Hi Marta, our museum and clinic customers keep losing people at the front desk, and they want a robot that greets visitors, walks them to the right room and prints a queue ticket. Picture a friendly humanoid receptionist on wheels: a head that turns and nods, two arms that can wave, salute and shake hands, and a touch screen. We expect to sell about 100 a year. Aim for 9,000 euros in parts and labour per robot, and no more than 40,000 euros of tooling for the whole thing.

It works indoors on lobby floors, at about 1 m/s, over 1:12 ramps and bevelled door sills of 12 mm. The base can be 600 mm across at most, it must fit an 800 mm doorway with its arms hanging, and it shouldn't be over 1.75 m tall. The middle of the screen should sit between 1.0 and 1.3 m, so that wheelchair users can reach it. Two people have to get it into a van, so 60 kg is the ceiling. It runs on 24 V, averages 55 W, and has to last 8 hours. It should go back to a charging dock by itself; the dock is a separate job.

Each hand carries 0.3 kg. Visitors will hang on the hands, so the arms must survive 150 N straight down. Children will poke at the arm joints: give fingers the 25 mm of ISO 13854, or close the gap. It needs an emergency stop, and staff must be able to push it aside with a dead battery. They change the battery and the standard 58 mm wide, 50 mm diameter ticket rolls with the robot standing. We have a normal machine and sheet-metal shop with welding and painting, and suppliers for moulding, thermoforming, casting, extrusion, 3D printing, springs and circuit boards.

---

**What the lobby asks of it**

1. I estimate 58 kg: the pieces add up to 57 kg, and leads and paint to about 1 kg. The drive is sized for 60 kg. The worst cases are a 1:12 ramp, a sill under one side of the base, and 150 N on the hand of an outstretched arm.

**Staying on the floor and on its feet**

2. Two driven wheels stand on the base's centre line, with six castors around them. Wheels 200 mm forward in a 600 mm base would sweep a 1 m circle when turning; this base turns within its own 595 mm.

3. The wheels ride on sprung steel arms. At the foot of a 1:12 ramp, castors 502 mm apart would leave a rigid wheel 251 × 0.083 / 2 = 10.4 mm in the air. The arms let the tyres drop 14 mm. A 12 mm sill, crossed squarely, needs about 9 mm.

4. Each spring gives about 61 N. Through the arm's 215:150 lever that is 87 N at the tyre, and the motor and arm add their weight, for about 120 N. Braking takes 0.3 of its thrust off the tyres' load, so they then grip with 2 × 120 × 0.5 / 1.15 = 104 N. With only 90 N on each tyre that would be 78 N, and 60 kg would need 60 × 1.1² / 2 / (78 − 49) = 1.25 m to stop down the ramp.

5. Hub motors of 24 V and 100 W drive directly on 140 mm tyres. The ramp and 0.5 m/s² need (49 + 30) N × 0.07 m / 2 = 2.8 N m each; they give 3.5. Spring-applied brakes of 4 N m could hold 114 N, but the tyres' grip sets the limit: 104 N, against the ramp's 49 N. A knob at the rear opens both by cable, without power.

**A column inside a costume**

6. Structural shells would need thick mouldings. Instead, four welded steel tubes, 25 × 25 × 2, carry the upper body, and the shells are only a cover. The open middle takes the cables, and the flat faces take the trays. With both ends held, the column is about 180 N/mm stiff sideways: 60 N at the top moves it 0.3 mm, plus what the end plates give.

7. The chassis is 5 mm steel, low down. Under it hangs a steel ballast bar of 4.9 kg, 45 mm above the floor. The deck above the chassis is 4 mm aluminium, because steel there would add over 3 kg.

8. Injection moulds for a skirt over half a metre tall would break the tooling budget. The large covers are therefore vacuum formed from ABS, mostly 3 mm thick. Base, band and belt are formed as rings and sawn in two, so one tool makes both halves. Small curved covers are printed in PA12.

**Arms that people will pull**

9. Each arm has shoulder pitch and roll, upper-arm twist, elbow and wrist twist. The hand is one stiff piece: driven fingers would add cost and breakage, and a wave or handshake doesn't need them.

10. With the arm level, 150 N at 444 mm makes 67 N m. A servo output rated at 1.5 kN would need bearings 44 mm apart, the full depth of its case. Extra bearings therefore help to carry the limbs. The shoulder shaft runs in two 6806 bearings 27 mm apart, hinges have a second bearing opposite the servo's output, and twists use a 6805 and an acetal bush. At the elbow and neck the second bearing is a bronze bush: the pull puts at least 0.67 kN on the elbow's, and a ball bearing of that size is rated for about 0.43 kN.

11. Clutches slip at peak torque, so a pulled arm normally gives way.

12. Needs, from estimated link masses with 0.3 kg in the hand:

| Axis | Needed, N m | Rated / peak, N m |
|---|---|---|
| Shoulder pitch, roll | 4.5 | 4.7 / 9.7 |
| Upper-arm twist | 1.4 | 1.7 / 4.2 |
| Elbow | 1.4 | 2.0 / 4.5 |
| Wrist | 0.1 | 1.7 / 4.2 |
| Neck pitch, 1.25 kg at 97 mm and 20° | 0.4 | 2.0 / 4.5 |
| Neck yaw | friction and inertia | 1.7 / 4.2 |

13. Neck yaw, both arm twists and both wrists share one unit, so its spindle and housing are made 500 times a year.

**Screen, tickets and power**

14. The 10.1 inch screen leans back 18° on the chest, centred at 1,175 mm. On the head it would be out of reach from a wheelchair.

15. The printer stands behind a slot in the belly. The whole belly panel is its door, held by two magnets.

16. The battery holds 24 V × 25 Ah = 600 Wh, which is 10.9 hours at 55 W, and 8.7 hours at 80 % of its capacity. With 20 Ah it would fall under 8 hours after losing 9 %. Its 35 cells of 21.7 × 70 mm stand in 5 rows of 7, and take 109 × 152 mm of the 130 × 240 mm case. The pack slides out rearward once four cover screws and two end-plate screws are removed.

17. The stop button breaks a latch that feeds two drive relays in series and the brakes. Only the reset button sets it again.

**How the pieces are made**

- Chassis, deck, trays, links and brackets: laser-cut, and bent where needed. Flat outlines need no tooling.
- Column: sawn tube and laser-cut plates, welded; rivet nuts give threads in the thin walls.
- Ballast bar: sawn from 80 × 20 mm flat steel, and drilled.
- Shafts, spindles, posts and pins: turned. Bearing housings: milled, with their seats bored in line.
- Large covers: vacuum formed, with draft, then trimmed, drilled where needed and painted.
- Arm covers, hands, head and joining strips: nylon powder printing, which allows bosses and undercuts.
- Visor: formed polycarbonate. Eye rings and pupils: printed resin.

**Bought in**

- Hub motors, servos, bearings, castors, battery, converters and computers.
- Display, printer, camera, microphones and speakers.
- Lidar, ultrasonic, floor and cliff sensors, and dock receivers.

**Leads through moving joints**

- One four-wire 24 V and data lead of 4.5 mm runs down each arm, through hollow shafts and spindles.
- Clipped loops beside the shoulder and elbow pay out as they move. Grommets line the holes.

**Building it from the floor up**

1. Fit castors, cliff sensors, ballast bar, wheel arms, motors and springs to the chassis; then rails, posts, deck and column.
2. Add skirt rings, loaded trays and printer shelf.
3. Build the shoulder beam on the bench and bolt it on. Build each arm downwards, sliding most covers on from below.
4. Fit printer, camera, chest, screen and speakers, then the head.
5. Fit the upper covers, then the front base cover, battery and rear cover. The upper covers and the rear base cover come off again with the robot standing; the front base cover's screws are reached from below.

**Check against the brief**

- Volume, 100 a year: suits the formed, printed and laser-cut pieces.
- 9,000 euros each, 40,000 euros tooling: not costed. Formed shells, sawn rings and the shared twist unit serve them, but quotes and labour hours must be added up before release.
- Base, 600 mm: met, about 595 mm over the sensors.
- Doorway, 800 mm: met. With the arms at their resting angles the width is below 2 × (197 + 499 × sin 11.5° + 35) = 663 mm.
- Height, 1.75 m: met, 1,548 mm. Screen: met, 1,175 mm.
- Mass, 60 kg: likely, but not shown yet. The 58 kg estimate leaves only 2 kg to spare, so the finished parts must be weighed.
- Speed, 1 m/s: met by calculation at 1.1 m/s, but only forwards over floor the sensor has just seen. Reversing or turning on the spot, it creeps at 0.15 m/s.
- Ramp and sill: wheel travel is enough for both by calculation, and so are torque and grip for the ramp (120 N against 79 N); to be tested. Torque and grip for the sill are still to be worked out: they depend on the slope of its bevel, which the buyer must give.
- 24 V: met. 8 hours: met if it averages 55 W, with 10.9 hours from a new pack and 8.7 at 80 % of its capacity; to be tested at the full weight. The 55 W itself is in doubt: computers, display, lidar, fan and light strips take 34 W and the released brakes 20 W, which leaves 1 W for drives, servos, sensors and losses. The brakes must close whenever it stands, and a day's average must be worked out.
- Docking: contacts and beacon receivers are fitted; to be tested with the dock.
- 0.3 kg per hand: too close to call. By estimate there is only 4 % to spare at the shoulder when the load hangs from the palm, and almost none from the fingertips; to be tested. If the weighed arm needs more, it takes a stronger shoulder servo. The stiff hand can't grip, so things must hang from it.
- 150 N on the hand: missed at the shoulder's roll hinge and the elbow's servo; the shoulder shaft's bearings and the elbow's bush meet it by the sums below, and are to be tested. Twist units, yokes, links, hands and screws still need their sums before release. The worst case is the arm straight out sideways and the shoulder pitched by about 82° or more, forwards or back, where no clutch lets it give way. The outer 6806 then gets 150 × 505 / 27 + 150 = 3.0 kN, within its 3.6 kN static rating; some makes state less, so it is ordered by that rating. The roll hinge's bearing gets 150 × 444 / 53 = 1.26 kN, close to its 1.35 kN, and is ordered the same way. The elbow's bush gets 150 × 230 / 51.5 = 670 N, and more when the straight elbow also bears on its stop: at worst 670 × cos 55° + (150 × 230 × sin 55° − 4,500) / 18 / 2 = 1,040 N. On 8 × 3.4 mm that is 38 N/mm², where solid bronze stands about 45. The hinge servo's output can get as much, but is ordered for only 0.9 kN. With the pitch at 150°, the load also bears on the roll stop's wings. It would drive 5052 aluminium to about its yield of 190 N/mm²; they are 6061-T6, with 275, and reach 0.7 of that. But the stop also pushes back on the hinge, and one side of it then gets (150 × 444 × cos 30° − 9,700) / 18 / 2 + 150 × 444 × sin 30° / 53 = 1,960 N. That is above the bearing's 1.35 kN and the 1.5 kN of the servo's output. The controller must be made to avoid these poses, which the model's joint ranges still allow, and a person can put the arm there.
- Finger gaps: met at the shoulder's ball, with 25 mm under the shaft and a cowl that closes the slot above it; missed at the elbow and the armpit. The elbow leaves 12 mm behind and nearly closes in its crook, and the armpit narrows as the arm comes in. Limited motor current reduces the force but doesn't meet the gap.
- Emergency stop: fitted; to be tested. I estimate 0.4 m from full speed on the level, and about 0.7 m down the ramp.
- Dead-battery push: the knob frees both brakes without power; the effort is to be tested. Roll change: met; with the belly panel off, the 58 × 50 mm roll drops into a 59 × 51 mm bay. Battery change: possible with the robot standing, but the rear cover stays on its leads; the slack to lay it aside is to be tested.

The main weakness is tipping. With the castors swivelled inward, a steady push at the shoulder overturns it at about 569 N × 201 / 1,270 = 90 N, and castors lift earlier. A 545 mm base without ballast, at 51 kg, would go over at 500 × 180 / 1,270 = 71 N. Low ballast up to the full 60 kg would only raise that to 83 N, so the base also takes nearly all the width that the brief allows. A 150 N pull on an arm held straight out sideways doesn't overturn it: 150 × 440 = 66 N m, against 569 × 201 = 114 N m. The arms have no brakes, and sink slowly after a stop. Whether they can hurt someone as they sink stays open until the risk assessment has settled it.

**What comes next**

All three hold up the release, and so do the costs, weights and sums still open above. The model below doesn't have the first two yet.

1. Fingers: close the elbow, back and crook, with a soft bellows that its spare 0.6 N m can bend. Move the shoulders out until a plumb arm clears the chest by 25 mm, and recheck their bearings. Still to be worked out are the bellows' folds over 110° of bend, and how to close the gap that then opens between the chest and the shoulder's ball.
2. 150 N pull: give the roll hinge a bronze bush on a hardened ring too; on 12 × 6.4 mm, 1,960 N make 26 N/mm². Order the shoulder servo for 2.1 kN at its output, and the hinge servo for 1.1 kN.
3. Tipping: a push test must confirm the 90 N, and the risk assessment must find them enough. Ramp and sill must be tested at the full weight.

design.py (build123d, millimetres) builds the pieces and their assembly, and ends with product, the parts list, where each made piece names the folder of its shop programs. Its other words: bodies: what moves as one, the first standing still; joins: how the copies of a body hold; joints: a tree, each at 0 in the pose drawn; stops: copies that meet at the end of a range; rolls: how it runs on the floor; springs: their two ends; cables: drawn only; order: each copy with the way it comes from, and how far; show: about six seconds of the product at work; along: threaded on before the wire is fixed; yearly: how many are made in a year; spec: the ratings, loads, sizes and flows of such a product; drives: what moves each axis; tools: tool points with their payload. Part 1 of 5:

FILE: design.py
"""Humanoid reception robot: a wheeled base, a skirt, a chest with a screen, two five-axis arms and a two-axis head."""

import functools
import math
from bisect import bisect
from contextlib import contextmanager
from itertools import accumulate

from build123d import *


# ---------------------------------------------------------------- sizes: base
CHASSIS_R, CHASSIS_T, CHASSIS_Z = 283, 5, 65
CHASSIS_TOP = CHASSIS_Z + CHASSIS_T
EDGE_BREAK = 0.3  # on the outlines and windows of chassis and deck, and the mouths of their threads
WHEEL_R, WHEEL_W, TRACK, BRAKE_D, BRAKE_L = 70, 45, 365, 70, 20  # 5.5 inch hub motors with brakes
AXLE_D, AXLE_FLATS = 16, 12
AXLE_GROOVE = (AXLE_D + 0.2, AXLE_FLATS - 0.3)
ARM_X, ARM_W, ARM_H, ARM_Z = 120, 20, 20, 76  # swing arm
ARM_NOSE, ARM_CRANK, ARM_STEP, ARM_TAIL, TAIL_H, TAIL_Z = -162, -90, 24, 84, 10, 16
TAIL_TOP = TAIL_Z + TAIL_H
PIVOT_Y, PIVOT_Z, PIVOT_D, BUSH_D, BUSH_L = -150, 45, 8, 12, 25  # low and far ahead: a tyre's thrust changes its load by only 0.3 of it
PIVOT_GAP, PIVOT_T, PIVOT_FEET = BUSH_L + 0.4, 3, (-183, -170)
CLAMP_L, CLAMP_H, CLAMP_HOLES = 44, 18, (-15, 15)
SPRING_Y, SPRING_D, SPRING_WIRE, SPRING_COILS, SPRING_FITTED, SPRING_FREE = 65, 22.4, 2, 13, 58, 100  # 120 N on each tyre, 79 N at full droop; the castors carry the other 330 N
GUIDE_D, GUIDE_STOP_D, GUIDE_STOP, GUIDE_SLOT = 10, 16, 51, (11, 22)
CASTOR_RING, CASTOR_ANGLES = 251, range(-120, 240, 60)  # evenly spaced, as far out as they can swivel inside the rim
CASTOR_R, CASTOR_TRAIL = 25, 16
BALLAST, BALLAST_SUNK, BALLAST_HOLES = (80, 390, 20), 10, [(x, y) for x in (-25, 25) for y in (-85, 125)]  # ends short of the castors' swing
POSTS = [(x, y) for y in (-80, 80) for x in (-80, 80)]  # column foot: four M8 on a 160 square
POST_D, POST_TAP = 20, 20
DECK_R, DECK_T, DECK_Z = 233, 4, 232
DECK_TOP = DECK_Z + DECK_T
BATTERY, BATTERY_Y, STRAP_T, BAY_PLAY, BAY_X, BAY_WINDOW = (130, 240, 90), 20, 2, 1, 80, (76, 170)
RAIL_W, RAIL_H, RAIL_X, RAIL_HOLES, RAIL_TAP = 16, 12, 52, (-90, 90), 15  # the battery slides out over the rear castor's nut
STRAP_HOLES = [(x, y) for x in (-BAY_X, BAY_X) for y in (-14, 14)]
FOAM, FOAM_FITTED = (120, 40, 6), 4  # squeezed by a third
STRAP_H, RAIL_L = RAIL_H + BATTERY[2] + BAY_PLAY, BATTERY[1] + FOAM_FITTED
DRIVER, DRIVER_X = (124, 97, 31), 150
# The cliff sensors hang low, so that their whole 25 degree beam passes under the rim and meets the floor outside the castors
CLIFF_R, CLIFF_ANGLES, CLIFF_TILT, CLIFF_DROP = 273, (-166, -134, -76, -20, 20, 76, 134, 166), 40, 18
CLIFF_BODY, CLIFF_SCREW, CLIFF_LEAD, CLIFF_WAY_D = (18, 14, 12), -13, 3, 10
RELEASE_Z, RELEASE_STOP_Y, RELEASE_DEEP = 60, 30, 45  # the brake's lever and cable stops, from the axle; the knob's depth
SONAR_BOX, SONAR_BOX_Y = (70, 66, 20), -160
EARTH_AT, DECK_EARTH_AT = (100, 170), (120, 150)  # the battery's minus is tied to the frame here
LIDAR_Y, LIDAR_BODY, LIDAR_HEAD_D, LIDAR_HOLES, LIDAR_FEET = -180, (56, 56, 45), 48, [(-16, 0), (16, 0)], [(-45, 0), (45, 0)]
LINER_T, LINER_NOSE, LINER_END, LINER_EAR = 1.5, 28, 226, 212  # the V behind the lidar leaves it 270 degrees
FAN_AT, FAN_SIZE, FAN_PITCH, TRUNKS, TRUNK_D = (0, 165), 80, 71.5, [(x, 150) for x, _ in POSTS[:2]], 36

# ---------------------------------------------------------------- sizes: formed shells (radius, height, corner radius)
WALL = 3
RIM = [(297, 32), (295.5, 60, 6), (292.4, 65, 3), (287, 166)]
BASE_TOP = [(284.5, 154), (283.7, 169, 6), (237, 212, 6), (0, 212)]
BAND = [(240, 212.5), (232.5, 350)]
SLOT_ANGLE = 103
BASE_SPLIT, BELT_SPLIT = 45, 5  # base cover and belt part behind the middle, so that each half comes off by itself
STRIP_Z, STRIP_H, STRIP_T, STRIP_LEAD_D = 66, 7, 2.4, 4
SONAR_Z, SONAR_D, SONAR_DEEP, SONAR_PAIR, SONAR_ANGLES = 48, 14, 8.5, (-3, 3), (-45, 0, 45, 180)
DOCK_Z, DOCK_ANGLES, DOCK_HOLE = 115, (170, 190), 8.2
HOMING_Z, HOMING_ANGLES, HOMING_D = 140, (174, 186), 8  # receivers of the dock's beacon
PANEL_Z, PANEL_D, PANEL_ANGLES = 268, 16, {"Reset button": 156, "Power switch": 168, "Charge socket": 192, "Release knob": 204}
RIM_BLOCK_R, RIM_BLOCK_ANGLES, BAND_BLOCK_R, BAND_BLOCK_ANGLES = 275, (-88, -32, 32, 88), 222, (-70, 0, 70)
RIM_BRACKET_ANGLES, RIM_BRACKET_W, RIM_SCREW_Z = (-145, -112, 112, 145), 20, 90
RIM_BLOCK_H, BAND_BLOCK_H = 18, 16
SKIRT = [(241, 280), (248, 532), (192, 784), (106, 1036)]  # control points of its outline
HEM_Z, HEM_TILT, SKIRT_FRONT_TOP, SEAM = 305, 8.5, 962, 0.5
REAR_SPLIT, WAIST_TOP = 900, 1012  # the rear skirt comes off below the belt
HATCH, HATCH_Z, HATCH_R = (190, 270), 700, 30  # behind the apron
MAGNETS, MAGNET, MAGNET_HOLE, STRIKE = [(520, 10), (862, 14)], (10, 3), 12, (16, 1.5)  # height and angle of each pair
STRIKE_GAP = 0.25  # a flat strike touches the hollow wall with its rim
BELT_Z, BELT_H, BELT_TILT = 934, 40, 15
APRON = [(150, 505), (123, 0, 125)]  # in the plane that it rests on: half width, length, corner radius
APRON_FOOT, APRON_TILT, APRON_L, APRON_TOP_R, APRON_T, TRIM_W, BOND = (0, -225.7, 463), 22, 420, 182, 2.6, 7, 0.1
GRIP_D, GRIP_Z, GRIP_NOTCH_Z = 40, 483, 456  # a hole in the skirt and a notch in the apron's foot let a finger behind it
RINGS = {"lower": (540, 25), "upper": (885, 35), "waist": (940, 35)}  # height, angle of the tabs
# For air and cables: distance from the axis, width, depth, angles
RING_WAYS = {"lower": (146, 84, 80, (-40, 0, 40)), "upper": (100, 76, 50, (0,)), "waist": (96, 76, 46, (0,))}
RING_T, RING_TAB, RING_DROP = 2, 20, 15
LAP_W, LAP_T, LAP_SCREW_Y, INSERT = 44, 3, 12, (4, 4)  # strips behind the side seams
LAPS = {"lower": (370, 660, (400, 630)), "upper": (661, 950, (850, 918))}  # from, to, heights of the screws
VENTS = [(x, z) for z in (780, 796, 812) for x in range(-48, 49, 16)]

# ---------------------------------------------------------------- sizes: column and electronics
TUBE, TUBE_WALL, TUBE_R, TUBE_X, TUBE_Y = 25, 2, 3, 55, 40
TUBE_FACE = TUBE_Y + TUBE / 2
FOOT, FOOT_T, HEAD_PLATE, HEAD_PLATE_T = 190, 5, (150, 120), 6
BEAM_T, BEAM_TOP, BEAM_BOLTS = 8, 1221, [(x, y) for y in (-45, 45) for x in (-25, 25)]
BEAM_Z = BEAM_TOP - BEAM_T
TUBE_Z, TUBE_TOP = DECK_TOP + FOOT_T, BEAM_Z - HEAD_PLATE_T
PANEL_T, PANEL_W, PANEL_BOLTS = 2, 180, (556, 842)
SHELF_Z, SHELF_BOLT, BACK_BOLTS = 982, 966, (1054, 1198)
CHEST_BOLT, CHEST_KNEE = BACK_BOLTS[0], 1115
TUBE_HOLES = sorted([*(z - RING_DROP for z, _ in RINGS.values()), *PANEL_BOLTS, SHELF_BOLT, *BACK_BOLTS])
COMPUTER, COMPUTER_Z = (136, 115, 38), (632, 766)
POWER_BOARD, POWER_AT, FUSES, FUSE_PEG = (170, 130), (0, 630), {"main": (-42, -32), "wheels": (62, -32)}, 2.4
POWER_POST = (20, 45)  # a fifth standoff, between the limbs' fuses
CONTROL_BOARD, CONTROL_AT = (90, 74), (-42, 737)
MODULE, MODULES_AT = (56, 44, 22), {"Converter 12 V": (48, 729), "Converter 5 V": (48, 803), "Amplifier": (-48, 803)}
BOARD_T, STANDOFF, BOARD_INSET = 1.6, 10, 5
POWER_PLUGS = {"battery": (-46, -54), "wheels": (58, -54), "dock": (-78, -28), "socket": (-78, -10), "stop": (-70, 42), "reset": (-53, 42), "brakes": (-35, 42),
               "switch": (-16, 42), "status": (-59, 56), "bus": (-37, 56), "5 V": (-23, 56), "12 V": (-11, 56), "left arm": (14, 56), "neck": (37, 56), "right arm": (60, 56)}
CONTROL_PLUGS = {"5 V": (-29, -30), "bus": (-16, -30), "wheels": (-3, -30), "status": (20, -30), "sonars": (-22, -20), "homing": (34, -18), "cliffs": (21, 30),
                 "computer": (-29, 30), "eyes": (-18, 30), "lights": (-8, 30), "fan": (2, 30)}

# ---------------------------------------------------------------- sizes: chest (height, half width, depth in front, depth behind, fullness)
TORSO = [(912, 132, 145, 120, 2.15), (975, 133, 146, 120, 2.15), (1005, 136, 147, 120, 2.2), (1050, 146, 149, 121, 2.35), (1100, 150, 149, 120, 2.5), (1130, 150, 147, 119, 2.6),
         (1175, 150, 135, 115, 2.6), (1225, 151, 116, 107, 2.6), (1255, 152, 101, 97, 2.6), (1280, 152, 87, 85, 2.6), (1300, 150, 73, 72, 2.6), (1311, 141, 63, 63, 2.6),
         (1319, 122, 54, 54, 2.6), (1323, 96, 48, 48, 2.6)]
TORSO_TOP, NECK_HOLE, ARM_HOLE = 1322, 76, 38
TORSO_DRAFT = 3  # sides and top lean toward the front and the back
SCREEN, SCREEN_LIT, SCREEN_Y, SCREEN_Z, SCREEN_TILT = (241, 157), (223, 139), -143, 1175, 18
SCREEN_RIM, SCREEN_DEEP, SCREEN_FLOOR, BEZEL_T = 5, 16.5, 2.5, 2
SCREEN_PAD, SCREEN_PAD_H, PAINT_T = 90, 0.5, 0.05  # seat on the chest, with room for the paint
VESA = [(x, y) for x in (-37.5, 37.5) for y in (-37.5, 37.5)]  # VESA 75
CHEST_SCREWS, SCREEN_CABLE_D = [(-18, 0), (18, 0)], 16
CAMERA_Z, CAMERA_D, CAMERA_Y, LIGHT_Z, FLOOR_SENSOR_Z, PINHOLE_D = 1277, 15, -62, 1261, 1036, 5
FLOOR_SENSOR_DIP = 40  # its 45 degree field covers the floor from 0.5 to 3 m ahead
PAPER_SLOT, PAPER_Z, PRINTER, PRINTER_Y = (74, 6), 1005, (88, 68, 62), -96
ROLL_D, ROLL_W, ROLL_Y, ROLL_Z, BAY_SILL = 50, 58, -90, 1026, 1014  # the paper roll lies in the printer's open bay
BELLY_TOP, BELLY_MAGNETS, LIP_HALF = 1088, (971, 1078), 13  # the belly parts from the chest under the screen's lower edge
SIDE_LAP, STAY_Z, STAY_T = (990, 1235, -16, 20), 1030, 4  # from, to, front and rear edge
BACK_Y, BACK_Z, BACK_TILT = 111, 1126, 5  # flat panel in the back
BACK_SCREWS = [(x, y) for x in (-46, 46) for y in (-42, 42)]
SPEAKER_X, SPEAKER, SPEAKER_EARS, GRILLE_STEP, GRILLE_D = 27, 50, 30, 8.5, 5
STOP_AT, STOP_D = (0, 88), 22.3

# ---------------------------------------------------------------- sizes: servos and joints
HORN_D, HORN_H, HORN_PCD, HORN_PROUD, HORN_DOWEL, CLOSE = 21, 6, 14, 2.5, (3, 8), 3.2
BIG_W, BIG_DEEP, BIG_TOP, BIG_TAIL, BIG_ROWS, SERVO_PITCH = 34, 44, 14, 44, (24, 38), 24
SHOULDER_TAIL, SHOULDER_ROWS = 76, (24, 66)  # the shoulder servo's case is longer, for a brushless motor 22 x 50
SMALL_W, SMALL_DEEP, SMALL_NOSE, SMALL_TAIL, SMALL_ROW, SMALL_MID = 24, 36, 12, 28, 18, 4
YOKE_T, SHORT_YOKE_T, YOKE_HALF, YOKE_W, SHORT_YOKE, LONG_YOKE, YOKE_TAB = 3, 5, BIG_DEEP / 2 + HORN_PROUD, 28, 25.5, 35, -32.5
YOKE_DOWEL, SHOULDER_DOWEL = (3, 12), (3, 14)  # they stand 4 out of the yoke, and are pulled with pliers to free the servo
# Of each two locating pins one is a diamond pin, which lets their holes stand 0.08 nearer or further apart. Its head: length, how much under size, width of the lands for each mm of diameter
DIAMOND_HEAD, DIAMOND_UNDER, DIAMOND_LAND = 5, 0.01, 0.15
WING_H, ELBOW_WING, STOP_GAP = 6, 4, 0.7  # wings of the links meet the yokes edge on, 2 degrees beyond the ranges
SHIM, BRACKET_PLAY, LEAD_IN = 0.5, 0.2, 0.4  # bent forks are this much wider than what goes into them
FLANGE_D, FLANGE_PCD, SHAFT_BORE, WEB, SPINDLE_WEB = 34, 27, 20, 3, 8
WINDOW_D, SPINDLE_WINDOW_D = 11, 13  # a servo's plug passes them before the slit grommet goes in
TWIST_BEARING, MAIN_BEARING = (25, 37, 7), (30, 42, 7)  # 6805, 6806
FOOT_BUSH, FOOT_TIGHT, FOOT_PLAY = (25, 32, 4), 0.04, 0.12  # pressing closes the bush by half of the play
IDLER, ROLL_IDLER, IDLER_TIGHT = (5, 13, 4, 15, 1), (8, 22, 7, 25, 1.5), 0.01  # a bronze bush on its ring, and F608, with their flanges
TIGHT, YOKE_WAY_D = 0.02, 14  # seats of bearings and dowels are reamed or bored this much under
TWIST_FOOT, TWIST_FACE, TWIST_D, TWIST_FLATS, TWIST_WALLS, TWIST_CHEEK, TWIST_HOLES, SPINDLE_L = -2, 31, 52, 44, 23, 31, 16, 41
DOWEL, STOP_PIN, STOP_OUT, TWIST_STOP_Z, TWIST_STOP_Y, PITCH_STOP_Z = (4, 12), (4, 14), 7, 4.5, 3.5, 54.5  # stop pins stand out of the shafts and meet an edge
PITCH_RANGE, PITCH_OVERRUN = (-90, 150), 5  # a hand that is held while the robot drives trails in line with the pull, short of the stop
PITCH_HORN_X, BLOCK_X, BLOCK_L, BLOCK_W, BLOCK_LIP = 88, 103, 37, 53, 3
BLOCK_BOLTS, BLOCK_DOWELS, SHAFT_WINDOWS, CAP_SCREW, COWL_SCREW = (-19, 19), (-7, 7), (9, 76), 4, 15
LINK_T, BRACKET_T, HEAD_T, RETAINER_T, KEEPER_T = 2, 2, 3, 2, 4
ARM_LEAD, NECK_LEAD, CLIP_T, CLIP_W, CLIP_REACH = 4.5, 3.5, 1, 8, 7  # a clip holds the arm's lead at the end of each loop
CLINCH = {3: (4.2, 0.9, 6.3, 1.5), 8: (10.5, 1.4, 14.4, 5.5)}  # self-clinching nuts: hole, shank, body, height
CLINCH_HOLE, CLINCH_H, RIVET_NUT = CLINCH[3][0], CLINCH[3][3], (6, 10)

# ---------------------------------------------------------------- sizes: arms
SHOULDER_X, SHOULDER_Z, UPPER_ARM, WRIST, CUFF_END = 197, 1270, 214, 120, 195
SHAFT_L, BLOCK_H = SHOULDER_X - SHORT_YOKE - PITCH_HORN_X, SHOULDER_Z - BEAM_TOP
TWIST_AT = UPPER_ARM - LONG_YOKE - SPINDLE_L
BALL_R, TOP_BAND, TOP_BAND_R = 41, (33, 55), 40.2
BEAD_Z, BEAD = -47, 0.9  # inside the top band
BALL_WALL, BALL_SLOT, REBATE_R, SLEEVE_WALL, FOREARM_WALL = 2, 36, 38.3, 2.8, 2.5
FINGER_GAP, SLOT_RUN = 25, 3  # under the shaft the ball's slot stays 25 open (ISO 13854); above it the slot runs on, and closes under the cowl
COWL_R, COWL_WALL, COWL_LIP, COWL_HUB = BALL_R + 0.7, 1.8, 24, 22
# upper arm: height above the elbow, depth at the back, depth at the crook, half width
SLEEVE = [(-27, 33, 27, 33), (0, 37, 28, 37), (28, 41, 29, 40), (52, 42, 32, 41.5), (76, 42.5, 37, 42), (104, 42, 40.5, 41.5), (132, 41, 41, 41), (158, 40, 40, 40)]
MID_BAND, MID_BAND_H, MID_BAND_TILT = 27, 21, 19
KNUCKLE_R, KNUCKLE_W, KNUCKLE_L, KNUCKLE_SCREW, EAR_R, LEAD_WAY = 23, 48, 58, 52, 25, 5
DOME_R, DOME_CROWN, DOME_END, ELBOW_GAP = 29.5, 34, 25, 12  # the knuckle's back turns inside the elbow cover, whose edge stays 12 above the forearm
FOREARM = [(37.5, 0), (37.5, -62), (34.5, -WRIST)]
CROOK, CROOK_TILT, LOW_BAND_H = 26.5, 28, 20
CUFF = [(34.3, -1), (35, -36, 120), (33.5, -66, 14), (29, -75)]
HAND_ROOT, HAND_PLUG, HAND_SCREW = (14, 26), 14, 8
PALM = [(-0.2, 15, 27), (-12, 15.5, 29), (-24, 14, 30), (-36, 11, 30), (-46, 6, 27)]
FINGERS = [(-21, 83), (-7, 90), (7, 87), (21, 76)]  # place across the hand, length
THUMB = [(-4, -15, -12, 9), (-24, -27, -19, 7), (-38, -32, -33, 5.5)]
PAD, PAD_Z, PAD_ANGLE, PAD_T = (17, 32), -35, 35, 3.5
CUFF_BORE, TOUCH, TOUCH_Z = 64, (20, 10, 2.5), -51.5  # the sensor lies inside the cuff, under the pad
POSE = {"right": dict(roll=11.5, twist=55, elbow=8), "left": dict(roll=7, twist=55, elbow=3)}
ELBOW_RANGE = 110

# ---------------------------------------------------------------- sizes: head, measured from the pitch axis
NECK_Z, NECK_R, COLLAR_TOP = 1340, 46, 24
HEAD_Z, HEAD_R, HEAD_WALL = 97, 102, 2.5
CROWN_TILT, CROWN_SEAT, CROWN_R, CROWN_H = 12, 80, 63, 31
CROWN_LAND = 1  # the dome's rim ends in an upright land, not in a knife edge
VISOR, VISOR_Z, VISOR_T, VISOR_SUNK = (191, 90), 95, 2, 1.2
VISOR_BACK = 41  # the visor's ends stop here, where the router still cuts through the wall
EYE_ANGLE, EYE_DIP, EYE_D, PUPIL_D, EYE_BACK, EYE_SCREWS, EYE_BOARD_D = 26, 2, 34, 21, 86, [(0, -20), (0, 20)], 48
EYE_PLUGS = [(0, -3.5), (0, 3.5)]
FACE_SCREWS, SKULL_SCREWS = [(30, 58), (-30, 134)], [(-72, 62), (72, 62), (-66, 136), (66, 136)]
MIC_D, MIC_HOLES, MIC_R, MIC_PORT, MIC_Z, MIC_H = 76, [(0, -32), (0, 32)], 28, 3, 13.5, 3
MIC_SEAL, MIC_SEAL_FITTED = (MIC_PORT, 6, 2), 1.4  # foam, squeezed by 30 %

UP, DOWN = (Align.CENTER, Align.CENTER, Align.MIN), (Align.CENTER, Align.CENTER, Align.MAX)
PITCH = {3: 0.5, 4: 0.7, 5: 0.8, 6: 1, 8: 1.25}
CLEAR = {3: 3.4, 4: 4.5, 5: 5.5, 6: 6.6, 8: 9}
sin, cos, tan = (lambda a, f=f: f(math.radians(a)) for f in (math.sin, math.cos, math.tan))


# ================================================================ sketches and features
def outline(*corners):
    """A face through corners (x, y), or (x, y, radius) where it is rounded."""
    points, runs = [Vector(*c[:2]) for c in corners], []
    for k, corner in enumerate(corners):
        here, radius = points[k], corner[2] if len(corner) > 2 else 0
        if not radius:
            runs.append([here])
            continue
        back, on = (points[k - 1] - here).normalized(), (points[(k + 1) % len(points)] - here).normalized()
        half = back.get_angle(on) / 2
        runs.append([here + back * (radius / tan(half)), here + (back + on).normalized() * (radius / sin(half) - radius), here + on * (radius / tan(half))])
    edges = []
    for run, after in zip(runs, runs[1:] + runs[:1]):
        edges += [Edge.make_three_point_arc(*run)] if len(run) == 3 else []
        edges += [Edge.make_line(run[-1], after[0])] if (after[0] - run[-1]).length > 1e-6 else []
    face = Face(Wire(edges))
    return face if face.normal_at().Z > 0 else -face


def beside(line, d):
    """The line that runs d to the left of this one; the radii of its corners follow."""
    points = [Vector(*c[:2]) for c in line]
    lefts = [Vector(0, 0, 1).cross(b - a).normalized() for a, b in zip(points, points[1:])]
    out = []
    for corner, here, a, b in zip(line, points, lefts[:1] + lefts, lefts + lefts[-1:]):
        p = here + (a + b) * (d / (1 + a.dot(b)))
        out.append((p.X, p.Y, corner[2] - math.copysign(1, a.cross(b).Z) * d) if len(corner) > 2 else (p.X, p.Y))
    return out


def wall_section(line, t):
    """A wall of thickness t on the left of a line."""
    return outline(*line, *beside(line, t)[::-1])


def sheet_section(line, t):
    """Bent sheet of thickness t on the left of a line; the inner bend radius is t, and a quarter more from 3 mm."""
    r, points = t * (1.25 if t >= 3 else 1), [Vector(*c) for c in line]
    corners = [(b.X, b.Y, r + t * ((b - a).cross(c - b).Z > 0)) for a, b, c in zip(points, points[1:], points[2:])]
    return wall_section([line[0], *corners, line[-1]], t)


def to_axis(line):
    """The half section of a solid of revolution whose outside is this line."""
    return outline(*([(0, line[0][1])] if line[0][0] > 1e-6 else []), *line, *([(0, line[-1][1])] if line[-1][0] > 1e-6 else []))


def turn(section, mode=Mode.ADD):
    """Revolves a half section (radius, height) about z."""
    revolve(Plane.XZ * section, Axis.Z, mode=mode)


def prism(plane, section, start, end, mode=Mode.ADD):
    """Extrudes a section that lies on a plane from start to end along the plane's normal."""
    extrude(plane.offset(start) * section, end - start, dir=plane.z_dir, mode=mode)


def block(x0, x1, y0, y1, z0, z1, mode=Mode.ADD):
    with Locations(((x0 + x1) / 2, (y0 + y1) / 2, (z0 + z1) / 2)):
        Box(x1 - x0, y1 - y0, z1 - z0, mode=mode)


def facing(point, normal=(0, 0, 1)):
    """A seat: the place where a hole enters a face, with z pointing out of it."""
    return Location(Plane(point, z_dir=normal))


def seats(at, spots, z=0):
    return [at * Pos(x, y, z) for x, y in spots]


def square(pcd):
    """Four places on a bolt circle, at 45 degrees to the axes."""
    return [(pcd / 2 * cos(a), pcd / 2 * sin(a)) for a in (45, 135, 225, 315)]


def pegs(places, d, start, end, mode=Mode.ADD):
    with Locations(*(at * Pos(0, 0, start) for at in places)):
        Cylinder(d / 2, end - start, align=UP, mode=mode)


def holes(places, d, depth, above=0):
    pegs(places, d, -depth, above, Mode.SUBTRACT)


def tapped(places, d, depth):
    """Blind threads; the tap drill runs three pitches deeper."""
    holes(places, d, depth)
    holes(places, d - PITCH[d], depth + 3 * PITCH[d])


def countersunk(places, depth):
    """For ISO 10642 M3."""
    r = CLEAR[3] / 2
    cutter = Solid.revolve(Plane.XZ * to_axis([(r, -depth), (r, r - SINK_D / 2), (SINK_D / 2 + 1, 1)]), 360, Axis.Z)
    with Locations(*places):
        add(cutter, mode=Mode.SUBTRACT)


def lead_in(places, d):
    """A chamfer at the mouth of a fitted hole."""
    with Locations(*(at * Pos(0, 0, -LEAD_IN) for at in places)):
        Cone(d / 2, d / 2 + LEAD_IN + 0.1, LEAD_IN + 0.1, align=UP, mode=Mode.SUBTRACT)


def keep_half(side, y, seam=SEAM):
    """Keeps what lies in front of y, or behind it."""
    block(-400, 400, *((y - seam, 400) if side == "front" else (-400, y + seam)), -100, 1400, Mode.SUBTRACT)


def cut_off(at, keep=Keep.TOP):
    """Cuts the part along the xy plane of a place."""
    with Locations(at):
        Box(2000, 2000, 1000, align=DOWN if keep == Keep.TOP else UP, mode=Mode.SUBTRACT)


def folded(edge, t, angle):
    """The root of a flange that is bent down from an edge. Both have x along the bend, y outward, and the sheet below z = 0."""
    return edge * Pos(0, 0, -2 * t) * Rot(-angle, 0, 0) * Pos(0, 0, 2 * t)


def fold(edge, width, t, angle, length):
    """Bends a flange down from a sheet's edge."""
    with BuildSketch(Plane(edge * Rot(90, 0, 0))) as root:
        with Locations((0, -t / 2)):
            Rectangle(width, t)
    revolve(root.sketch, Axis((edge * Pos(0, 0, -2 * t)).position, -Plane(edge).x_dir), angle)
    prism(Plane(folded(edge, t, angle)), outline((-width / 2, 0), (width / 2, 0), (width / 2, length, 2), (-width / 2, length, 2)), -t, 0)


def even(rows, count):
    """Rows at even steps, on curves that pass through the given ones and never overshoot them."""
    steps = [math.hypot(b[0] - a[0], max(abs(v - u) for u, v in zip(a[1:], b[1:]))) for a, b in zip(rows, rows[1:])]
    rates = [[(v - u) / h for u, v in zip(a, b)] for a, b, h in zip(rows, rows[1:], steps)]
    slopes = [rates[0], *([2 * p * q / (p + q) if p * q > 0 else 0 for p, q in zip(a, b)] for a, b in zip(rates, rates[1:])), rates[-1]]
    out = []
    for i in range(count):
        s, k = i * sum(steps) / (count - 1), 0
        while k < len(steps) - 1 and s > steps[k]:
            s, k = s - steps[k], k + 1
        t, h = s / steps[k], steps[k]
        out.append([(1 + 2 * t) * (1 - t) ** 2 * a + t * (1 - t) ** 2 * h * p + t * t * (3 - 2 * t) * b + t * t * (t - 1) * h * q for a, b, p, q in zip(rows[k], rows[k + 1], slopes[k], slopes[k + 1])])
    return out


def between(line, z):
    """The radius of a line (radius, height) at a height."""
    k = min(max(bisect([c[1] for c in line], z), 1), len(line) - 1)
    (r0, z0), (r1, z1) = line[k - 1][:2], line[k][:2]
    return r0 + (r1 - r0) * (z - z0) / (z1 - z0)


def on_wall(line, z, angle):
    """A seat on a round shell; the angle is taken from the front."""
    return Rot(0, 0, angle) * facing((0, -between(line, z), z), (0, -1, between(line, z - 0.5) - between(line, z + 0.5)))


ORIGIN, FLIP, SINK_D = Location(), Rot(180, 0, 0), 6.72
FRONT, REAR, SIDE = Rot(90, 0, 0), Rot(0, 0, 180) * Rot(90, 0, 0), Rot(0, 90, 0)  # z toward -y, +y and +x
HALVES = [ORIGIN, Rot(0, 0, 180)]

# ================================================================ places that pieces share
HORN_SEATS = seats(ORIGIN, square(HORN_PCD))
HORN_PINS = [(0, -HORN_PCD / 2), (0, HORN_PCD / 2)]
BIG_HORN = Pos(0, -YOKE_HALF, 0) * FRONT
BIG_IDLER = facing((0, YOKE_HALF, 0), (0, 1, 0))
BIG_FACES = [facing((0, s * BIG_DEEP / 2, -BIG_ROWS[1]), (0, s, 0)) for s in (-1, 1)]
UPPER_SPOTS, FOREARM_SPOTS = ([(s * SERVO_PITCH / 2, rows[0]), (-s * SERVO_PITCH / 2, rows[1])] for s, rows in ((-1, SHOULDER_ROWS), (1, BIG_ROWS)))
SMALL_SPOTS = [SMALL_MID - SERVO_PITCH / 2, SMALL_MID + SERVO_PITCH / 2]
TWIST_SEATS = seats(ORIGIN, [(x, y) for x in (-TWIST_HOLES, TWIST_HOLES) for y in (-TWIST_HOLES, TWIST_HOLES)], TWIST_FACE)
CAP_SEAT, COWL_SEAT = (facing((-FLANGE_D / 2, 0, SHAFT_L - back), (-1, 0, 0)) for back in (CAP_SCREW, COWL_SCREW))
SCREEN_AT = Pos(0, SCREEN_Y, SCREEN_Z) * Rot(90 - SCREEN_TILT, 0, 0)
CHEST_FLAT = SCREEN_AT * Pos(0, 0, -SCREEN_DEEP)
BACK_FLAT = Pos(0, BACK_Y, BACK_Z) * Rot(0, 0, 180) * Rot(90 - BACK_TILT, 0, 0)
BACK_PANEL = Rot(0, 0, 180) * BACK_FLAT  # the same, in the back shell's own frame
BELT_AT = Pos(0, 0, BELT_Z) * Rot(BELT_TILT, 0, 0)
APRON_AT = Pos(*APRON_FOOT) * Rot(90 - APRON_TILT, 0, 0)
HEM = Pos(0, 0, HEM_Z - 1) * Rot(-HEM_TILT, 0, 0)
WAIST = {"front": BELT_AT * Pos(0, 0, BELT_H + 0.6), "rear": Rot(0, 0, 180) * BELT_AT * Pos(0, 0, BELT_H + 6)}  # the back slides in over the belt
CROWN_AT = Pos(0, 0, HEAD_Z) * Rot(CROWN_TILT, 0, 0) * Pos(0, 0, CROWN_SEAT)
EYES = [Pos(0, 0, HEAD_Z) * Rot(0, 0, s * EYE_ANGLE) * Rot(90 + EYE_DIP, 0, 0) for s in (-1, 1)]
DRIVER_AT = Pos(DRIVER_X, 0, DECK_TOP) * Rot(0, 0, 90)
GRILLE = [(s * SPEAKER_X + r * cos(a), r * sin(a)) for s in (-1, 1)
          for r, a in [(0, 0), *((k * GRILLE_STEP, a) for k in (1, 2) for a in range(0, 360, 60 // k)), (SPEAKER_EARS, 90), (SPEAKER_EARS, -90)]]
SONAR_SEATS = [on_wall(RIM, SONAR_Z, a + b) for a in SONAR_ANGLES for b in SONAR_PAIR]
STRIP_LEADS = {side: on_wall(RIM, STRIP_Z + STRIP_H / 2 + 1, a) for side, a in (("front", -95), ("rear", -105))}
DOCK_SEATS = [on_wall(RIM, DOCK_Z, a) for a in DOCK_ANGLES]
HOMING_SEATS = [on_wall(RIM, HOMING_Z, a) for a in HOMING_ANGLES]
RIM_SCREWS = [on_wall(RIM, RIM_SCREW_Z, a) for a in RIM_BRACKET_ANGLES]
PANEL_SEATS = {piece: on_wall(BAND, PANEL_Z, a) for piece, a in PANEL_ANGLES.items()}
RAILS_Y = BATTERY_Y - FOAM_FITTED / 2
RAIL_SCREWS = [(x, RAILS_Y + y) for x in (-RAIL_X, RAIL_X) for y in RAIL_HOLES]
LINER_SCREWS = [(s * (LINER_EAR - 13 * cos(45)), LIDAR_Y + LINER_EAR + 13 * sin(45)) for s in (-1, 1)]
FAN_HOLES = [(a * FAN_PITCH / 2, b * FAN_PITCH / 2) for a in (-1, 1) for b in (-1, 1)]


def big_sides(spots):
    return [facing((s * BIG_W / 2, y, -z), (s, 0, 0)) for s in (-1, 1) for y, z in spots]


def small_sides(width):
    return [facing((s * width / 2, y, -SMALL_ROW), (s, 0, 0)) for s in (-1, 1) for y in SMALL_SPOTS]


def board_holes(size):
    return [(a * (size[0] / 2 - BOARD_INSET), b * (size[1] / 2 - BOARD_INSET)) for a in (-1, 1) for b in (-1, 1)]


def ear_holes(size):
    return [(s * (size[0] / 2 + 6), 0) for s in (-1, 1)]


def polar(r, angles):
    return [(r * sin(a), -r * cos(a)) for a in angles]


CASTORS = polar(CASTOR_RING, CASTOR_ANGLES)
POWER_HOLES, CONTROL_HOLES = [*board_holes(POWER_BOARD), POWER_POST], board_holes(CONTROL_BOARD)


# ================================================================ chassis and running gear
def make_chassis_plate():
    with BuildPart() as plate:
        with BuildSketch():
            Circle(CHASSIS_R)
            for s in (-1, 1):
                add(outline(*[(s * x, y, 5) for x, y in [(98, -100), (136, -100), (136, -80), (211, -80), (211, 80), (154, 80), (154, 42), (98, 42)]]), mode=Mode.SUBTRACT)
            with Locations((0, BATTERY_Y)):
                RectangleRounded(*BAY_WINDOW, 20, mode=Mode.SUBTRACT)
        extrude(amount=CHASSIS_T)
        top, sides = Pos(0, 0, CHASSIS_T), (-ARM_X, ARM_X)
        holes(seats(top, POSTS), CLEAR[8], CHASSIS_T)
        holes(seats(top, CASTORS), CLINCH[8][0], CHASSIS_T)
        holes(seats(top, [(x, SPRING_Y) for x in sides]), CLEAR[6], CHASSIS_T)
        holes(seats(top, RAIL_SCREWS), CLEAR[5], CHASSIS_T)
        holes(seats(top, polar(RIM_BLOCK_R, RIM_BLOCK_ANGLES)), 4.8, CHASSIS_T)
        holes(seats(top, [(x, y) for x in sides for y in PIVOT_FEET] + [EARTH_AT] + BALLAST_HOLES) + seats(top * Pos(0, BATTERY_Y), STRAP_HOLES), 5, CHASSIS_T)  # M5
        holes(seats(top, polar(RIM_BLOCK_R, RIM_BRACKET_ANGLES)), 4, CHASSIS_T)  # M4
        holes(seats(top * Pos(0, SONAR_BOX_Y), ear_holes(SONAR_BOX)), 3, CHASSIS_T)  # M3
        for angle in CLIFF_ANGLES:
            holes(seats(top * Rot(0, 0, angle), [(CLIFF_SCREW, -CLIFF_R)]), 3, CHASSIS_T)  # M3
            holes(seats(top * Rot(0, 0, angle), [(CLIFF_LEAD, -CLIFF_R)]), CLIFF_WAY_D, CHASSIS_T)
    return plate.part


def make_ballast_bar():
    """Hangs under the chassis, between the wheels; z = 0 is its top. The screws' heads are sunk from below."""
    with BuildPart() as bar:
        Box(*BALLAST, align=DOWN)
        holes(seats(ORIGIN, BALLAST_HOLES), CLEAR[5], BALLAST[2])
        pegs(seats(ORIGIN, BALLAST_HOLES), 10, -BALLAST[2], BALLAST_SUNK - BALLAST[2], Mode.SUBTRACT)
    return bar.part


def make_cliff_holder():
    """Hangs under the chassis; a spigot clocks it and lines the lead's hole, and two lips clock the sensor."""
    (long, wide, _), lead = CLIFF_BODY, [Pos(CLIFF_LEAD, 0, CHASSIS_T)]
    with BuildPart() as holder:
        prism(Plane.XY, outline(*[(x, y * (wide / 2 + 2), 2) for x, y in ((CLIFF_SCREW - 5, -1), (CLIFF_LEAD + long / 2, -1), (CLIFF_LEAD + long / 2, 1), (CLIFF_SCREW - 5, 1))]), -CLIFF_DROP - 3, 0)
        block(-30, 30, -wide / 2 - 0.15, wide / 2 + 0.15, -CLIFF_DROP - 3, -CLIFF_DROP, Mode.SUBTRACT)
        pegs(lead, CLIFF_WAY_D - 0.3, -CHASSIS_T, 0)
        chamfer(holder.edges().group_by(Axis.Z)[-1], LEAD_IN)
        holes(lead, CLIFF_WAY_D - 3.5, CLIFF_DROP + CHASSIS_T)
        holes([Pos(CLIFF_SCREW, 0)], CLEAR[3], CLIFF_DROP)
    return holder.part


BUSH_SEAT = facing((ARM_W / 2, PIVOT_Y, PIVOT_Z - ARM_Z), (1, 0, 0))


def swing_arm_outline():
    low, skew = PIVOT_Z - ARM_Z - ARM_H / 2, ARM_H * tan(22.5)
    return outline((ARM_NOSE, low, 6), (ARM_CRANK, low, 15), (ARM_CRANK - low, 0, 10), (ARM_STEP, 0), (ARM_STEP + TAIL_Z, TAIL_Z, 8), (ARM_TAIL, TAIL_Z), (ARM_TAIL, TAIL_TOP),
                   (ARM_STEP + TAIL_TOP - ARM_H, TAIL_TOP, 8), (ARM_STEP, ARM_H, 8), (ARM_CRANK - low - skew, ARM_H, 15), (ARM_CRANK - skew, low + ARM_H, 10), (ARM_NOSE, low + ARM_H, 6))


def make_swing_arm():
    """The wheel's axle lies under z = 0 at y = 0; the nose is cranked down to a pivot under the chassis."""
    with BuildPart() as arm:
        prism(Plane.YZ, swing_arm_outline(), -ARM_W / 2, ARM_W / 2)
        holes([BUSH_SEAT], BUSH_D, ARM_W)  # H7
        lead_in([BUSH_SEAT], BUSH_D)
        holes(seats(ORIGIN, [(0, y) for y in CLAMP_HOLES], ARM_H), 6, ARM_H)  # M6
        with BuildSketch(Plane.XY.offset(TAIL_TOP)):
            with Locations((0, SPRING_Y + 1)):
                SlotOverall(*GUIDE_SLOT[::-1], rotation=90)
        extrude(amount=-TAIL_H, mode=Mode.SUBTRACT)
    return arm.part


def make_axle_clamp():
    """Its groove is 0.3 shallower than the axle's flats, so that the screws squeeze the axle."""
    with BuildPart() as clamp:
        Box(ARM_W, CLAMP_L, CLAMP_H, align=DOWN)
        Box(ARM_W, *AXLE_GROOVE, align=DOWN, mode=Mode.SUBTRACT)
        holes(seats(ORIGIN, [(0, y) for y in CLAMP_HOLES]), CLEAR[6], CLAMP_H)
    return clamp.part


def make_pivot_bracket():
    """Hangs under the chassis."""
    half, high, back = PIVOT_GAP / 2 + PIVOT_T, CHASSIS_Z - PIVOT_Z, PIVOT_FEET[0] - PIVOT_Y - 8
    with BuildPart() as bracket:
        prism(Plane.XZ, sheet_section([(-half, high + 9), (-half, 0), (half, 0), (half, high + 9)], PIVOT_T), -10, -back)
        prism(Plane.YZ, outline((back, 0), (10, 0), (10, high + 9, 6), (-12, high + 9, 6), (back, 16, 4)), -half, half, Mode.INTERSECT)
        holes([facing((half, 0, high), (1, 0, 0))], PIVOT_D, 2 * half)  # reamed in line
        holes(seats(ORIGIN, [(0, y - PIVOT_Y) for y in PIVOT_FEET], PIVOT_T), CLEAR[5], PIVOT_T)
    return bracket.part


PIN_GRIP = PIVOT_GAP + 2 * PIVOT_T + 0.2
PIVOT_PIN = [(6, -2.5), (6, 0), (3.98, 0), (3.98, PIN_GRIP + 2.5), (3.48, PIN_GRIP + 3)]
PIN_GROOVE = (7, PIN_GRIP, 1)  # for DIN 6799 7
GUIDE_HEAD = ARM_Z + TAIL_TOP + SPRING_FITTED - CHASSIS_TOP
SPRING_POST = [(GUIDE_D / 2 - 0.5, 0), (GUIDE_D / 2, 0.5), (GUIDE_D / 2, GUIDE_STOP), (GUIDE_STOP_D / 2, GUIDE_STOP), (GUIDE_STOP_D / 2, GUIDE_HEAD), (12.5, GUIDE_HEAD), (12.5, GUIDE_HEAD + 4)]
DOCK_STUB = WALL + 0.7  # the terminal is screwed against the stub's end, and a wave washer takes up the wall
DOCK_CONTACT = [(3.7, -DOCK_STUB), (4, 0.3 - DOCK_STUB), (4, 0), (12, 0), (12, 6), (11, 7)]
POST_L, SPRING_POST_TAP, DOCK_TAP = DECK_Z - CHASSIS_TOP, 14, 6


def make_pivot_pin():
    with BuildPart() as pin:
        turn(to_axis(PIVOT_PIN))
        d, z, wide = PIN_GROOVE
        turn(outline((d / 2, z), (PIVOT_D, z), (PIVOT_D, z + wide), (d / 2, z + wide)), Mode.SUBTRACT)
    return pin.part


def make_spring_post():
    """Guides the spring; its step is the swing arm's upper stop."""
    with BuildPart() as post:
        turn(to_axis(SPRING_POST))
        tapped([FLIP], 6, SPRING_POST_TAP)
    return post.part


def make_wheel_spring():
    with BuildPart() as spring:
        Cylinder(SPRING_D / 2, SPRING_FITTED, align=UP)
        Cylinder(SPRING_D / 2 - SPRING_WIRE, SPRING_FITTED, align=UP, mode=Mode.SUBTRACT)
    return spring.part


def make_deck_post():
    with BuildPart() as post:
        Cylinder(POST_D / 2, POST_L, align=UP)
        chamfer(post.edges().filter_by(GeomType.CIRCLE), 0.5)
        tapped([FLIP, Pos(0, 0, POST_L)], 8, POST_TAP)
    return post.part


def make_dock_contact():
    with BuildPart() as contact:
        turn(to_axis(DOCK_CONTACT))
        tapped([Pos(0, 0, DOCK_CONTACT[0][1]) * FLIP], 3, DOCK_TAP)
    return contact.part


RAIL_ENDS = [facing((0, s * RAIL_L / 2, RAIL_H / 2), (0, s, 0)) for s in (-1, 1)]
RAIL_FEET = seats(FLIP, [(0, y) for y in RAIL_HOLES])


def make_battery_rail():
    with BuildPart() as rail:
        Box(RAIL_W, RAIL_L, RAIL_H, align=UP)
        tapped(RAIL_ENDS, 5, RAIL_TAP + 1)
        holes(RAIL_FEET, 5, RAIL_H)  # M5
    return rail.part


def make_battery_plate():
    """One at each end of the rails. The rear one presses the battery into the foam on the front one; y = 0 is the rails' top."""
    with BuildPart() as plate:
        half = BATTERY[0] / 2
        prism(Plane.XY, outline((-half, 0.5 - RAIL_H, 2), (half, 0.5 - RAIL_H, 2), (half, FOAM[1] + 2, 5), (-half, FOAM[1] + 2, 5)), 0, STRAP_T)
        holes(seats(ORIGIN, [(x, -RAIL_H / 2) for x in (-RAIL_X, RAIL_X)], STRAP_T), CLEAR[5], STRAP_T)
    return plate.part


def make_battery_strap():
    """The battery slides through it."""
    half, foot = BATTERY[0] / 2 + BAY_PLAY, BAY_X + 9
    with BuildPart() as strap:
        prism(Plane.XZ, sheet_section([(-foot, 0), (-half, 0), (-half, STRAP_H), (half, STRAP_H), (half, 0), (foot, 0)], STRAP_T), -22, 22)
        holes(seats(ORIGIN, STRAP_HOLES, STRAP_T), CLEAR[5], STRAP_T)
    return strap.part


def make_deck():
    """Roof of the lidar slot."""
    with BuildPart() as deck:
        Cylinder(DECK_R, DECK_T, align=UP)
        top = Pos(0, 0, DECK_T)
        holes(seats(top, POSTS), CLEAR[8], DECK_T)
        holes(seats(top, [(0, LIDAR_Y)]), LIDAR_HEAD_D + 2, DECK_T)
        holes(seats(top, [FAN_AT]), FAN_SIZE - 4, DECK_T)
        holes(seats(top, TRUNKS), TRUNK_D, DECK_T)
        holes(seats(top, LINER_SCREWS), CLEAR[3], DECK_T)
        holes([seat for half in HALVES for seat in seats(half * top, polar(BAND_BLOCK_R, BAND_BLOCK_ANGLES))] + seats(top * Pos(*FAN_AT), FAN_HOLES[::3]), 4, DECK_T)  # M4
        holes(seats(Pos(0, 0, -DECK_Z) * DRIVER_AT, ear_holes(DRIVER)), 4, DECK_T)  # M4
        holes(seats(top * Pos(0, LIDAR_Y), LIDAR_FEET) + seats(top, [DECK_EARTH_AT]), 3, DECK_T)  # M3
    return deck.part


def make_recess_liner():
    """The dark back wall of the lidar slot; z = 0 is the underside of the deck."""
    line = [(-LINER_END, LIDAR_Y + LINER_END), (-LINER_NOSE, LIDAR_Y + LINER_NOSE), (LINER_NOSE, LIDAR_Y + LINER_NOSE), (LINER_END, LIDAR_Y + LINER_END)]
    with BuildPart() as liner:
        prism(Plane.XY, sheet_section(line, LINER_T), BASE_TOP[-1][1] - DECK_Z + 0.5, -2 * LINER_T)
        for s in (-1, 1):
            fold(Pos(s * LINER_EAR, LIDAR_Y + LINER_EAR, -2 * LINER_T) * Rot(0, 0, s * 45) * FRONT, 24, LINER_T, 90, 17)
        holes(seats(ORIGIN, LINER_SCREWS), CLINCH_HOLE, LINER_T)
    return liner.part


def make_lidar_bracket():
    half, high, foot = LIDAR_BODY[0] / 2 + 3, LIDAR_BODY[2] + 1, LIDAR_FEET[1][0] + 7
    with BuildPart() as bracket:
        prism(Plane.XZ, sheet_section([(-foot, 0), (-half, 0), (-half, high), (half, high), (half, 0), (foot, 0)], BRACKET_T), -15, 15)
        holes(seats(ORIGIN, LIDAR_FEET, BRACKET_T) + seats(ORIGIN, LIDAR_HOLES, high + BRACKET_T), CLEAR[3], BRACKET_T)
    return bracket.part

# ================================================================ base covers
RIM_HOLES = {"front": [*((seat, SONAR_D) for seat in SONAR_SEATS[:-2]), (STRIP_LEADS["front"], STRIP_LEAD_D)],
             "rear": [*((seat, SONAR_D) for seat in SONAR_SEATS[-2:]), (STRIP_LEADS["rear"], STRIP_LEAD_D), *((seat, DOCK_HOLE) for seat in DOCK_SEATS), *((seat, HOMING_D) for seat in HOMING_SEATS)]}


def rim_half(side):
    with BuildPart() as rim:
        turn(wall_section(RIM, WALL))
        keep_half(side, BASE_SPLIT)
        for seat, d in RIM_HOLES[side]:
            holes([seat], d, 2 * WALL, 1)
    return rim.part


def make_base_rim():
    return rim_half("front")


def make_rear_rim():
    """Four screws free it, and with it the battery and the springs."""
    with BuildPart() as rim:
        add(rim_half("rear"))
        countersunk(RIM_SCREWS, 2 * WALL)
    return rim.part


def make_rim_bracket():
    """Stands at the front in its own frame, and leans as the rim does; z = 0 is the top of the chassis."""
    def wall(z):
        return RIM_BRACKET_W ** 2 / 8 / RIM_BLOCK_R - between(beside(RIM, WALL), CHASSIS_TOP + z)

    high = RIM_SCREW_Z - CHASSIS_TOP + 8
    with BuildPart() as bracket:
        prism(Plane.YZ, sheet_section([(wall(high), high), (wall(0), 0), (10 - RIM_BLOCK_R, 0)], BRACKET_T), -RIM_BRACKET_W / 2, RIM_BRACKET_W / 2)
        holes([Pos(0, -RIM_BLOCK_R, BRACKET_T)], CLEAR[4], BRACKET_T)
        holes([Pos(0, 0, -CHASSIS_TOP) * on_wall(RIM, RIM_SCREW_Z, 0)], CLINCH_HOLE, WALL + BRACKET_T + 1)
    return bracket.part


# The notches pass the posts and the cables, and lie behind the liner: middle of the round end, width
TOP_NOTCHES = {"front": [(at, POST_D + 4) for at in POSTS[:2]], "rear": [(at, TRUNK_D + 4) for at in TRUNKS]}
AIR_HOLE = (Pos(*FAN_AT, BASE_TOP[-1][1]), TRUNK_D + 4)


def top_half(side):
    with BuildPart() as cover:
        turn(wall_section(BASE_TOP, WALL))
        keep_half(side, BASE_SPLIT)
        for (x, y), wide in TOP_NOTCHES[side]:
            with BuildSketch(Plane.XY.offset(BASE_TOP[-1][1])):
                with Locations((x, (y + BASE_SPLIT) / 2)):
                    SlotCenterToCenter(abs(y - BASE_SPLIT), wide, rotation=90)
            extrude(amount=-WALL, mode=Mode.SUBTRACT)
    return cover.part


def make_base_top():
    return top_half("front")


def make_rear_top():
    with BuildPart() as cover:
        add(top_half("rear"))
        holes([AIR_HOLE[0]], AIR_HOLE[1], WALL)
    return cover.part


def band_half(side):
    """Half of the grey band; the lidar looks out through the slot in its lower edge."""
    with BuildPart() as band:
        turn(wall_section(BAND, WALL))
        prism(Plane.XY, outline((0, 0), *polar(600, (-SLOT_ANGLE, -50, 0, 50, SLOT_ANGLE))), BAND[0][1] - 1, DECK_Z, Mode.SUBTRACT)
        keep_half(side, 0)
    return band.part


def make_lower_band():
    return band_half("front")


def make_rear_band():
    with BuildPart() as band:
        add(band_half("rear"))
        holes(PANEL_SEATS.values(), PANEL_D + 0.2, 2 * WALL, 1)
    return band.part


def bonded_block(shell, r, z, high, hole, inward=8):
    """A block that is bonded inside a round shell; its hole stands r from the robot's axis."""
    with BuildPart() as pad:
        block(-15, 15, -30, inward, 0, high)
        with Locations((0, r, 0)):
            Cone(between(shell, z) - WALL - BOND, between(shell, z + high) - WALL - BOND, high, align=UP, rotation=(0, 0, 90), mode=Mode.INTERSECT)
        holes([Pos(0, 0, high)], hole, high)
    return pad.part


def make_rim_block():
    """Slim, so that it passes the cliff sensors' leads as the cover slides off."""
    return bonded_block(RIM, RIM_BLOCK_R, CHASSIS_TOP, RIM_BLOCK_H, 3.3, 5)


def make_band_block():
    return bonded_block(BAND, BAND_BLOCK_R, DECK_TOP, BAND_BLOCK_H, CLEAR[4])


# ================================================================ column, rings and trays
def make_column_tube():
    with BuildPart() as tube:
        with BuildSketch():
            RectangleRounded(TUBE, TUBE, TUBE_R)
            RectangleRounded(TUBE - 2 * TUBE_WALL, TUBE - 2 * TUBE_WALL, TUBE_R - TUBE_WALL, mode=Mode.SUBTRACT)
        extrude(amount=TUBE_TOP - TUBE_Z)
        holes(TUBE_SEATS, RIVET_NUT[0], TUBE_WALL)
    return tube.part


TUBE_SEATS = [facing((0, -TUBE / 2, z - TUBE_Z), (0, -1, 0)) for z in TUBE_HOLES]
TUBES = [(x, y) for y in (-TUBE_Y, TUBE_Y) for x in (-TUBE_X, TUBE_X)]


def make_column_foot():
    with BuildPart() as foot:
        with BuildSketch():
            RectangleRounded(FOOT, FOOT, 15)
            RectangleRounded(70, 150, 20, mode=Mode.SUBTRACT)
        extrude(amount=FOOT_T)
        holes(seats(ORIGIN, POSTS + TUBES, FOOT_T), CLEAR[8], FOOT_T)  # bolts, and vents of the tubes
    return foot.part


def make_column_top():
    with BuildPart() as top:
        with BuildSketch():
            RectangleRounded(*HEAD_PLATE, 6)
            add(servo_windows(), mode=Mode.SUBTRACT)
        extrude(amount=HEAD_PLATE_T)
        holes(seats(ORIGIN, BEAM_BOLTS, HEAD_PLATE_T), 6, HEAD_PLATE_T)  # M6
        holes([Pos(*BEAM_WAY, HEAD_PLATE_T)], BEAM_WAY_D, HEAD_PLATE_T)
    return top.part


BEAM_WAY, BEAM_WAY_D, WINDOW_X = (0, -25), 16, 22  # cables of the head


def servo_windows():
    """They pass the pitch servos' tails and leads, with room to draw each servo off its dowels."""
    half = BIG_W / 2 + 1
    return [outline(*[(s * x, y, 3) for x, y in ((WINDOW_X, -half), (PITCH_HORN_X, -half), (PITCH_HORN_X, half), (WINDOW_X, half))]) for s in (-1, 1)]


def tube_bolts(*heights):
    """Seats on the front faces of the two front tubes."""
    return seats(Pos(0, -TUBE_FACE) * FRONT, [(x, z) for z in heights for x in (-TUBE_X, TUBE_X)])


@functools.cache
def skirt_line(inset=0):
    """The skirt's outline (radius, height), finely stepped, inset from the outside."""
    curve = Edge.make_bezier(*beside(SKIRT, inset))
    return [tuple(curve @ (k / 120))[:2] for k in range(121)]


def ring_seats(ring):
    z, angle = RINGS[ring]
    return [on_wall(skirt_line(), z - RING_DROP, s * angle) for s in (-1, 1)]


def ring_tabs(ring):
    """How far from the axis a ring's tabs are bent, the angle of the bend, and their two edges."""
    z, angle = RINGS[ring]
    r = between(skirt_line(WALL), z - RING_DROP)
    lean = math.degrees(math.atan(between(skirt_line(), z - RING_DROP - 0.5) - between(skirt_line(), z - RING_DROP + 0.5)))
    root = r - RING_DROP * tan(lean) - RING_TAB ** 2 / 8 / r - 2 * RING_T * tan(45 - lean / 2)
    return root, 90 - lean, [Rot(0, 0, 180 + s * angle) * Pos(0, root) for s in (-1, 1)]


def ring_nuts(ring):
    """Seats behind the tabs, in line with the skirt's screws."""
    _, bend, edges = ring_tabs(ring)
    tabs = [Plane(Pos(0, 0, RINGS[ring][0]) * folded(edge, RING_T, bend)) for edge in edges]
    return [seat * Pos(0, 0, -tab.to_local_coords(seat.position).Z - RING_T) * FLIP for seat, tab in zip(ring_seats(ring), tabs)]


def skirt_ring(ring):
    """Half a ring: a flange for the column, and two tabs that lean as the skirt does. z = 0 is its top."""
    (z, angle), (ways_r, *way, ways), (root, bend, edges) = RINGS[ring], RING_WAYS[ring], ring_tabs(ring)
    inner, wide = TUBE_FACE + 2 * RING_T, TUBE_X + TUBE / 2
    with BuildPart() as half:
        with BuildSketch(Plane.XY.offset(-RING_T)):
            Circle(root - 6)
            with Locations((0, -inner - 6)):
                Rectangle(2 * root, root, align=(Align.CENTER, Align.MAX), mode=Mode.INTERSECT)
            with Locations((0, -inner)):
                Rectangle(2 * wide, 7, align=(Align.CENTER, Align.MAX))
            for s in (-1, 1):
                with Locations(Rot(0, 0, s * angle) * Pos(0, -root)):
                    Rectangle(RING_TAB, 10, align=(Align.CENTER, Align.MIN))
            with Locations(*polar(ways_r, ways)):
                SlotOverall(*way, mode=Mode.SUBTRACT)
        extrude(amount=RING_T)
        fold(Pos(0, -inner), 2 * wide, RING_T, 90, RING_DROP + 3)
        for edge in edges:
            fold(edge, RING_TAB, RING_T, bend, RING_DROP + 3)
        holes(tube_bolts(-RING_DROP), CLEAR[4], 1, RING_T)
        holes([Pos(0, 0, -z) * at for at in ring_seats(ring)], CLINCH_HOLE, WALL + RING_T + 1)
    return half.part


def make_lower_ring():
    return skirt_ring("lower")


def make_upper_ring():
    return skirt_ring("upper")


def make_waist_ring():
    return skirt_ring("waist")


def tray(spots):
    """An upright plate on the column; x across, y the height above the floor, z away from the tubes."""
    low, high = PANEL_BOLTS[0] - 8, PANEL_BOLTS[1] + 8
    with BuildPart() as plate:
        with BuildSketch():
            with Locations((0, (low + high) / 2)):
                RectangleRounded(PANEL_W, high - low, 8)
        extrude(amount=PANEL_T)
        holes(seats(ORIGIN, [(x, z) for z in PANEL_BOLTS for x in (-TUBE_X, TUBE_X)], PANEL_T), CLEAR[4], PANEL_T)
        holes(seats(ORIGIN, spots, PANEL_T), CLINCH_HOLE, PANEL_T)  # for nuts and standoffs
    return plate.part


def spread(at, spots):
    return [(at[0] + x, at[1] + y) for x, y in spots]


COMPUTER_EARS = [p for z in COMPUTER_Z for p in spread((0, z), ear_holes(COMPUTER))]
MODULE_EARS = [p for at in MODULES_AT.values() for p in spread(at, ear_holes(MODULE))]


def make_computer_tray():
    return tray(COMPUTER_EARS)


def make_power_tray():
    return tray(MODULE_EARS + spread(POWER_AT, POWER_HOLES) + spread(CONTROL_AT, CONTROL_HOLES))
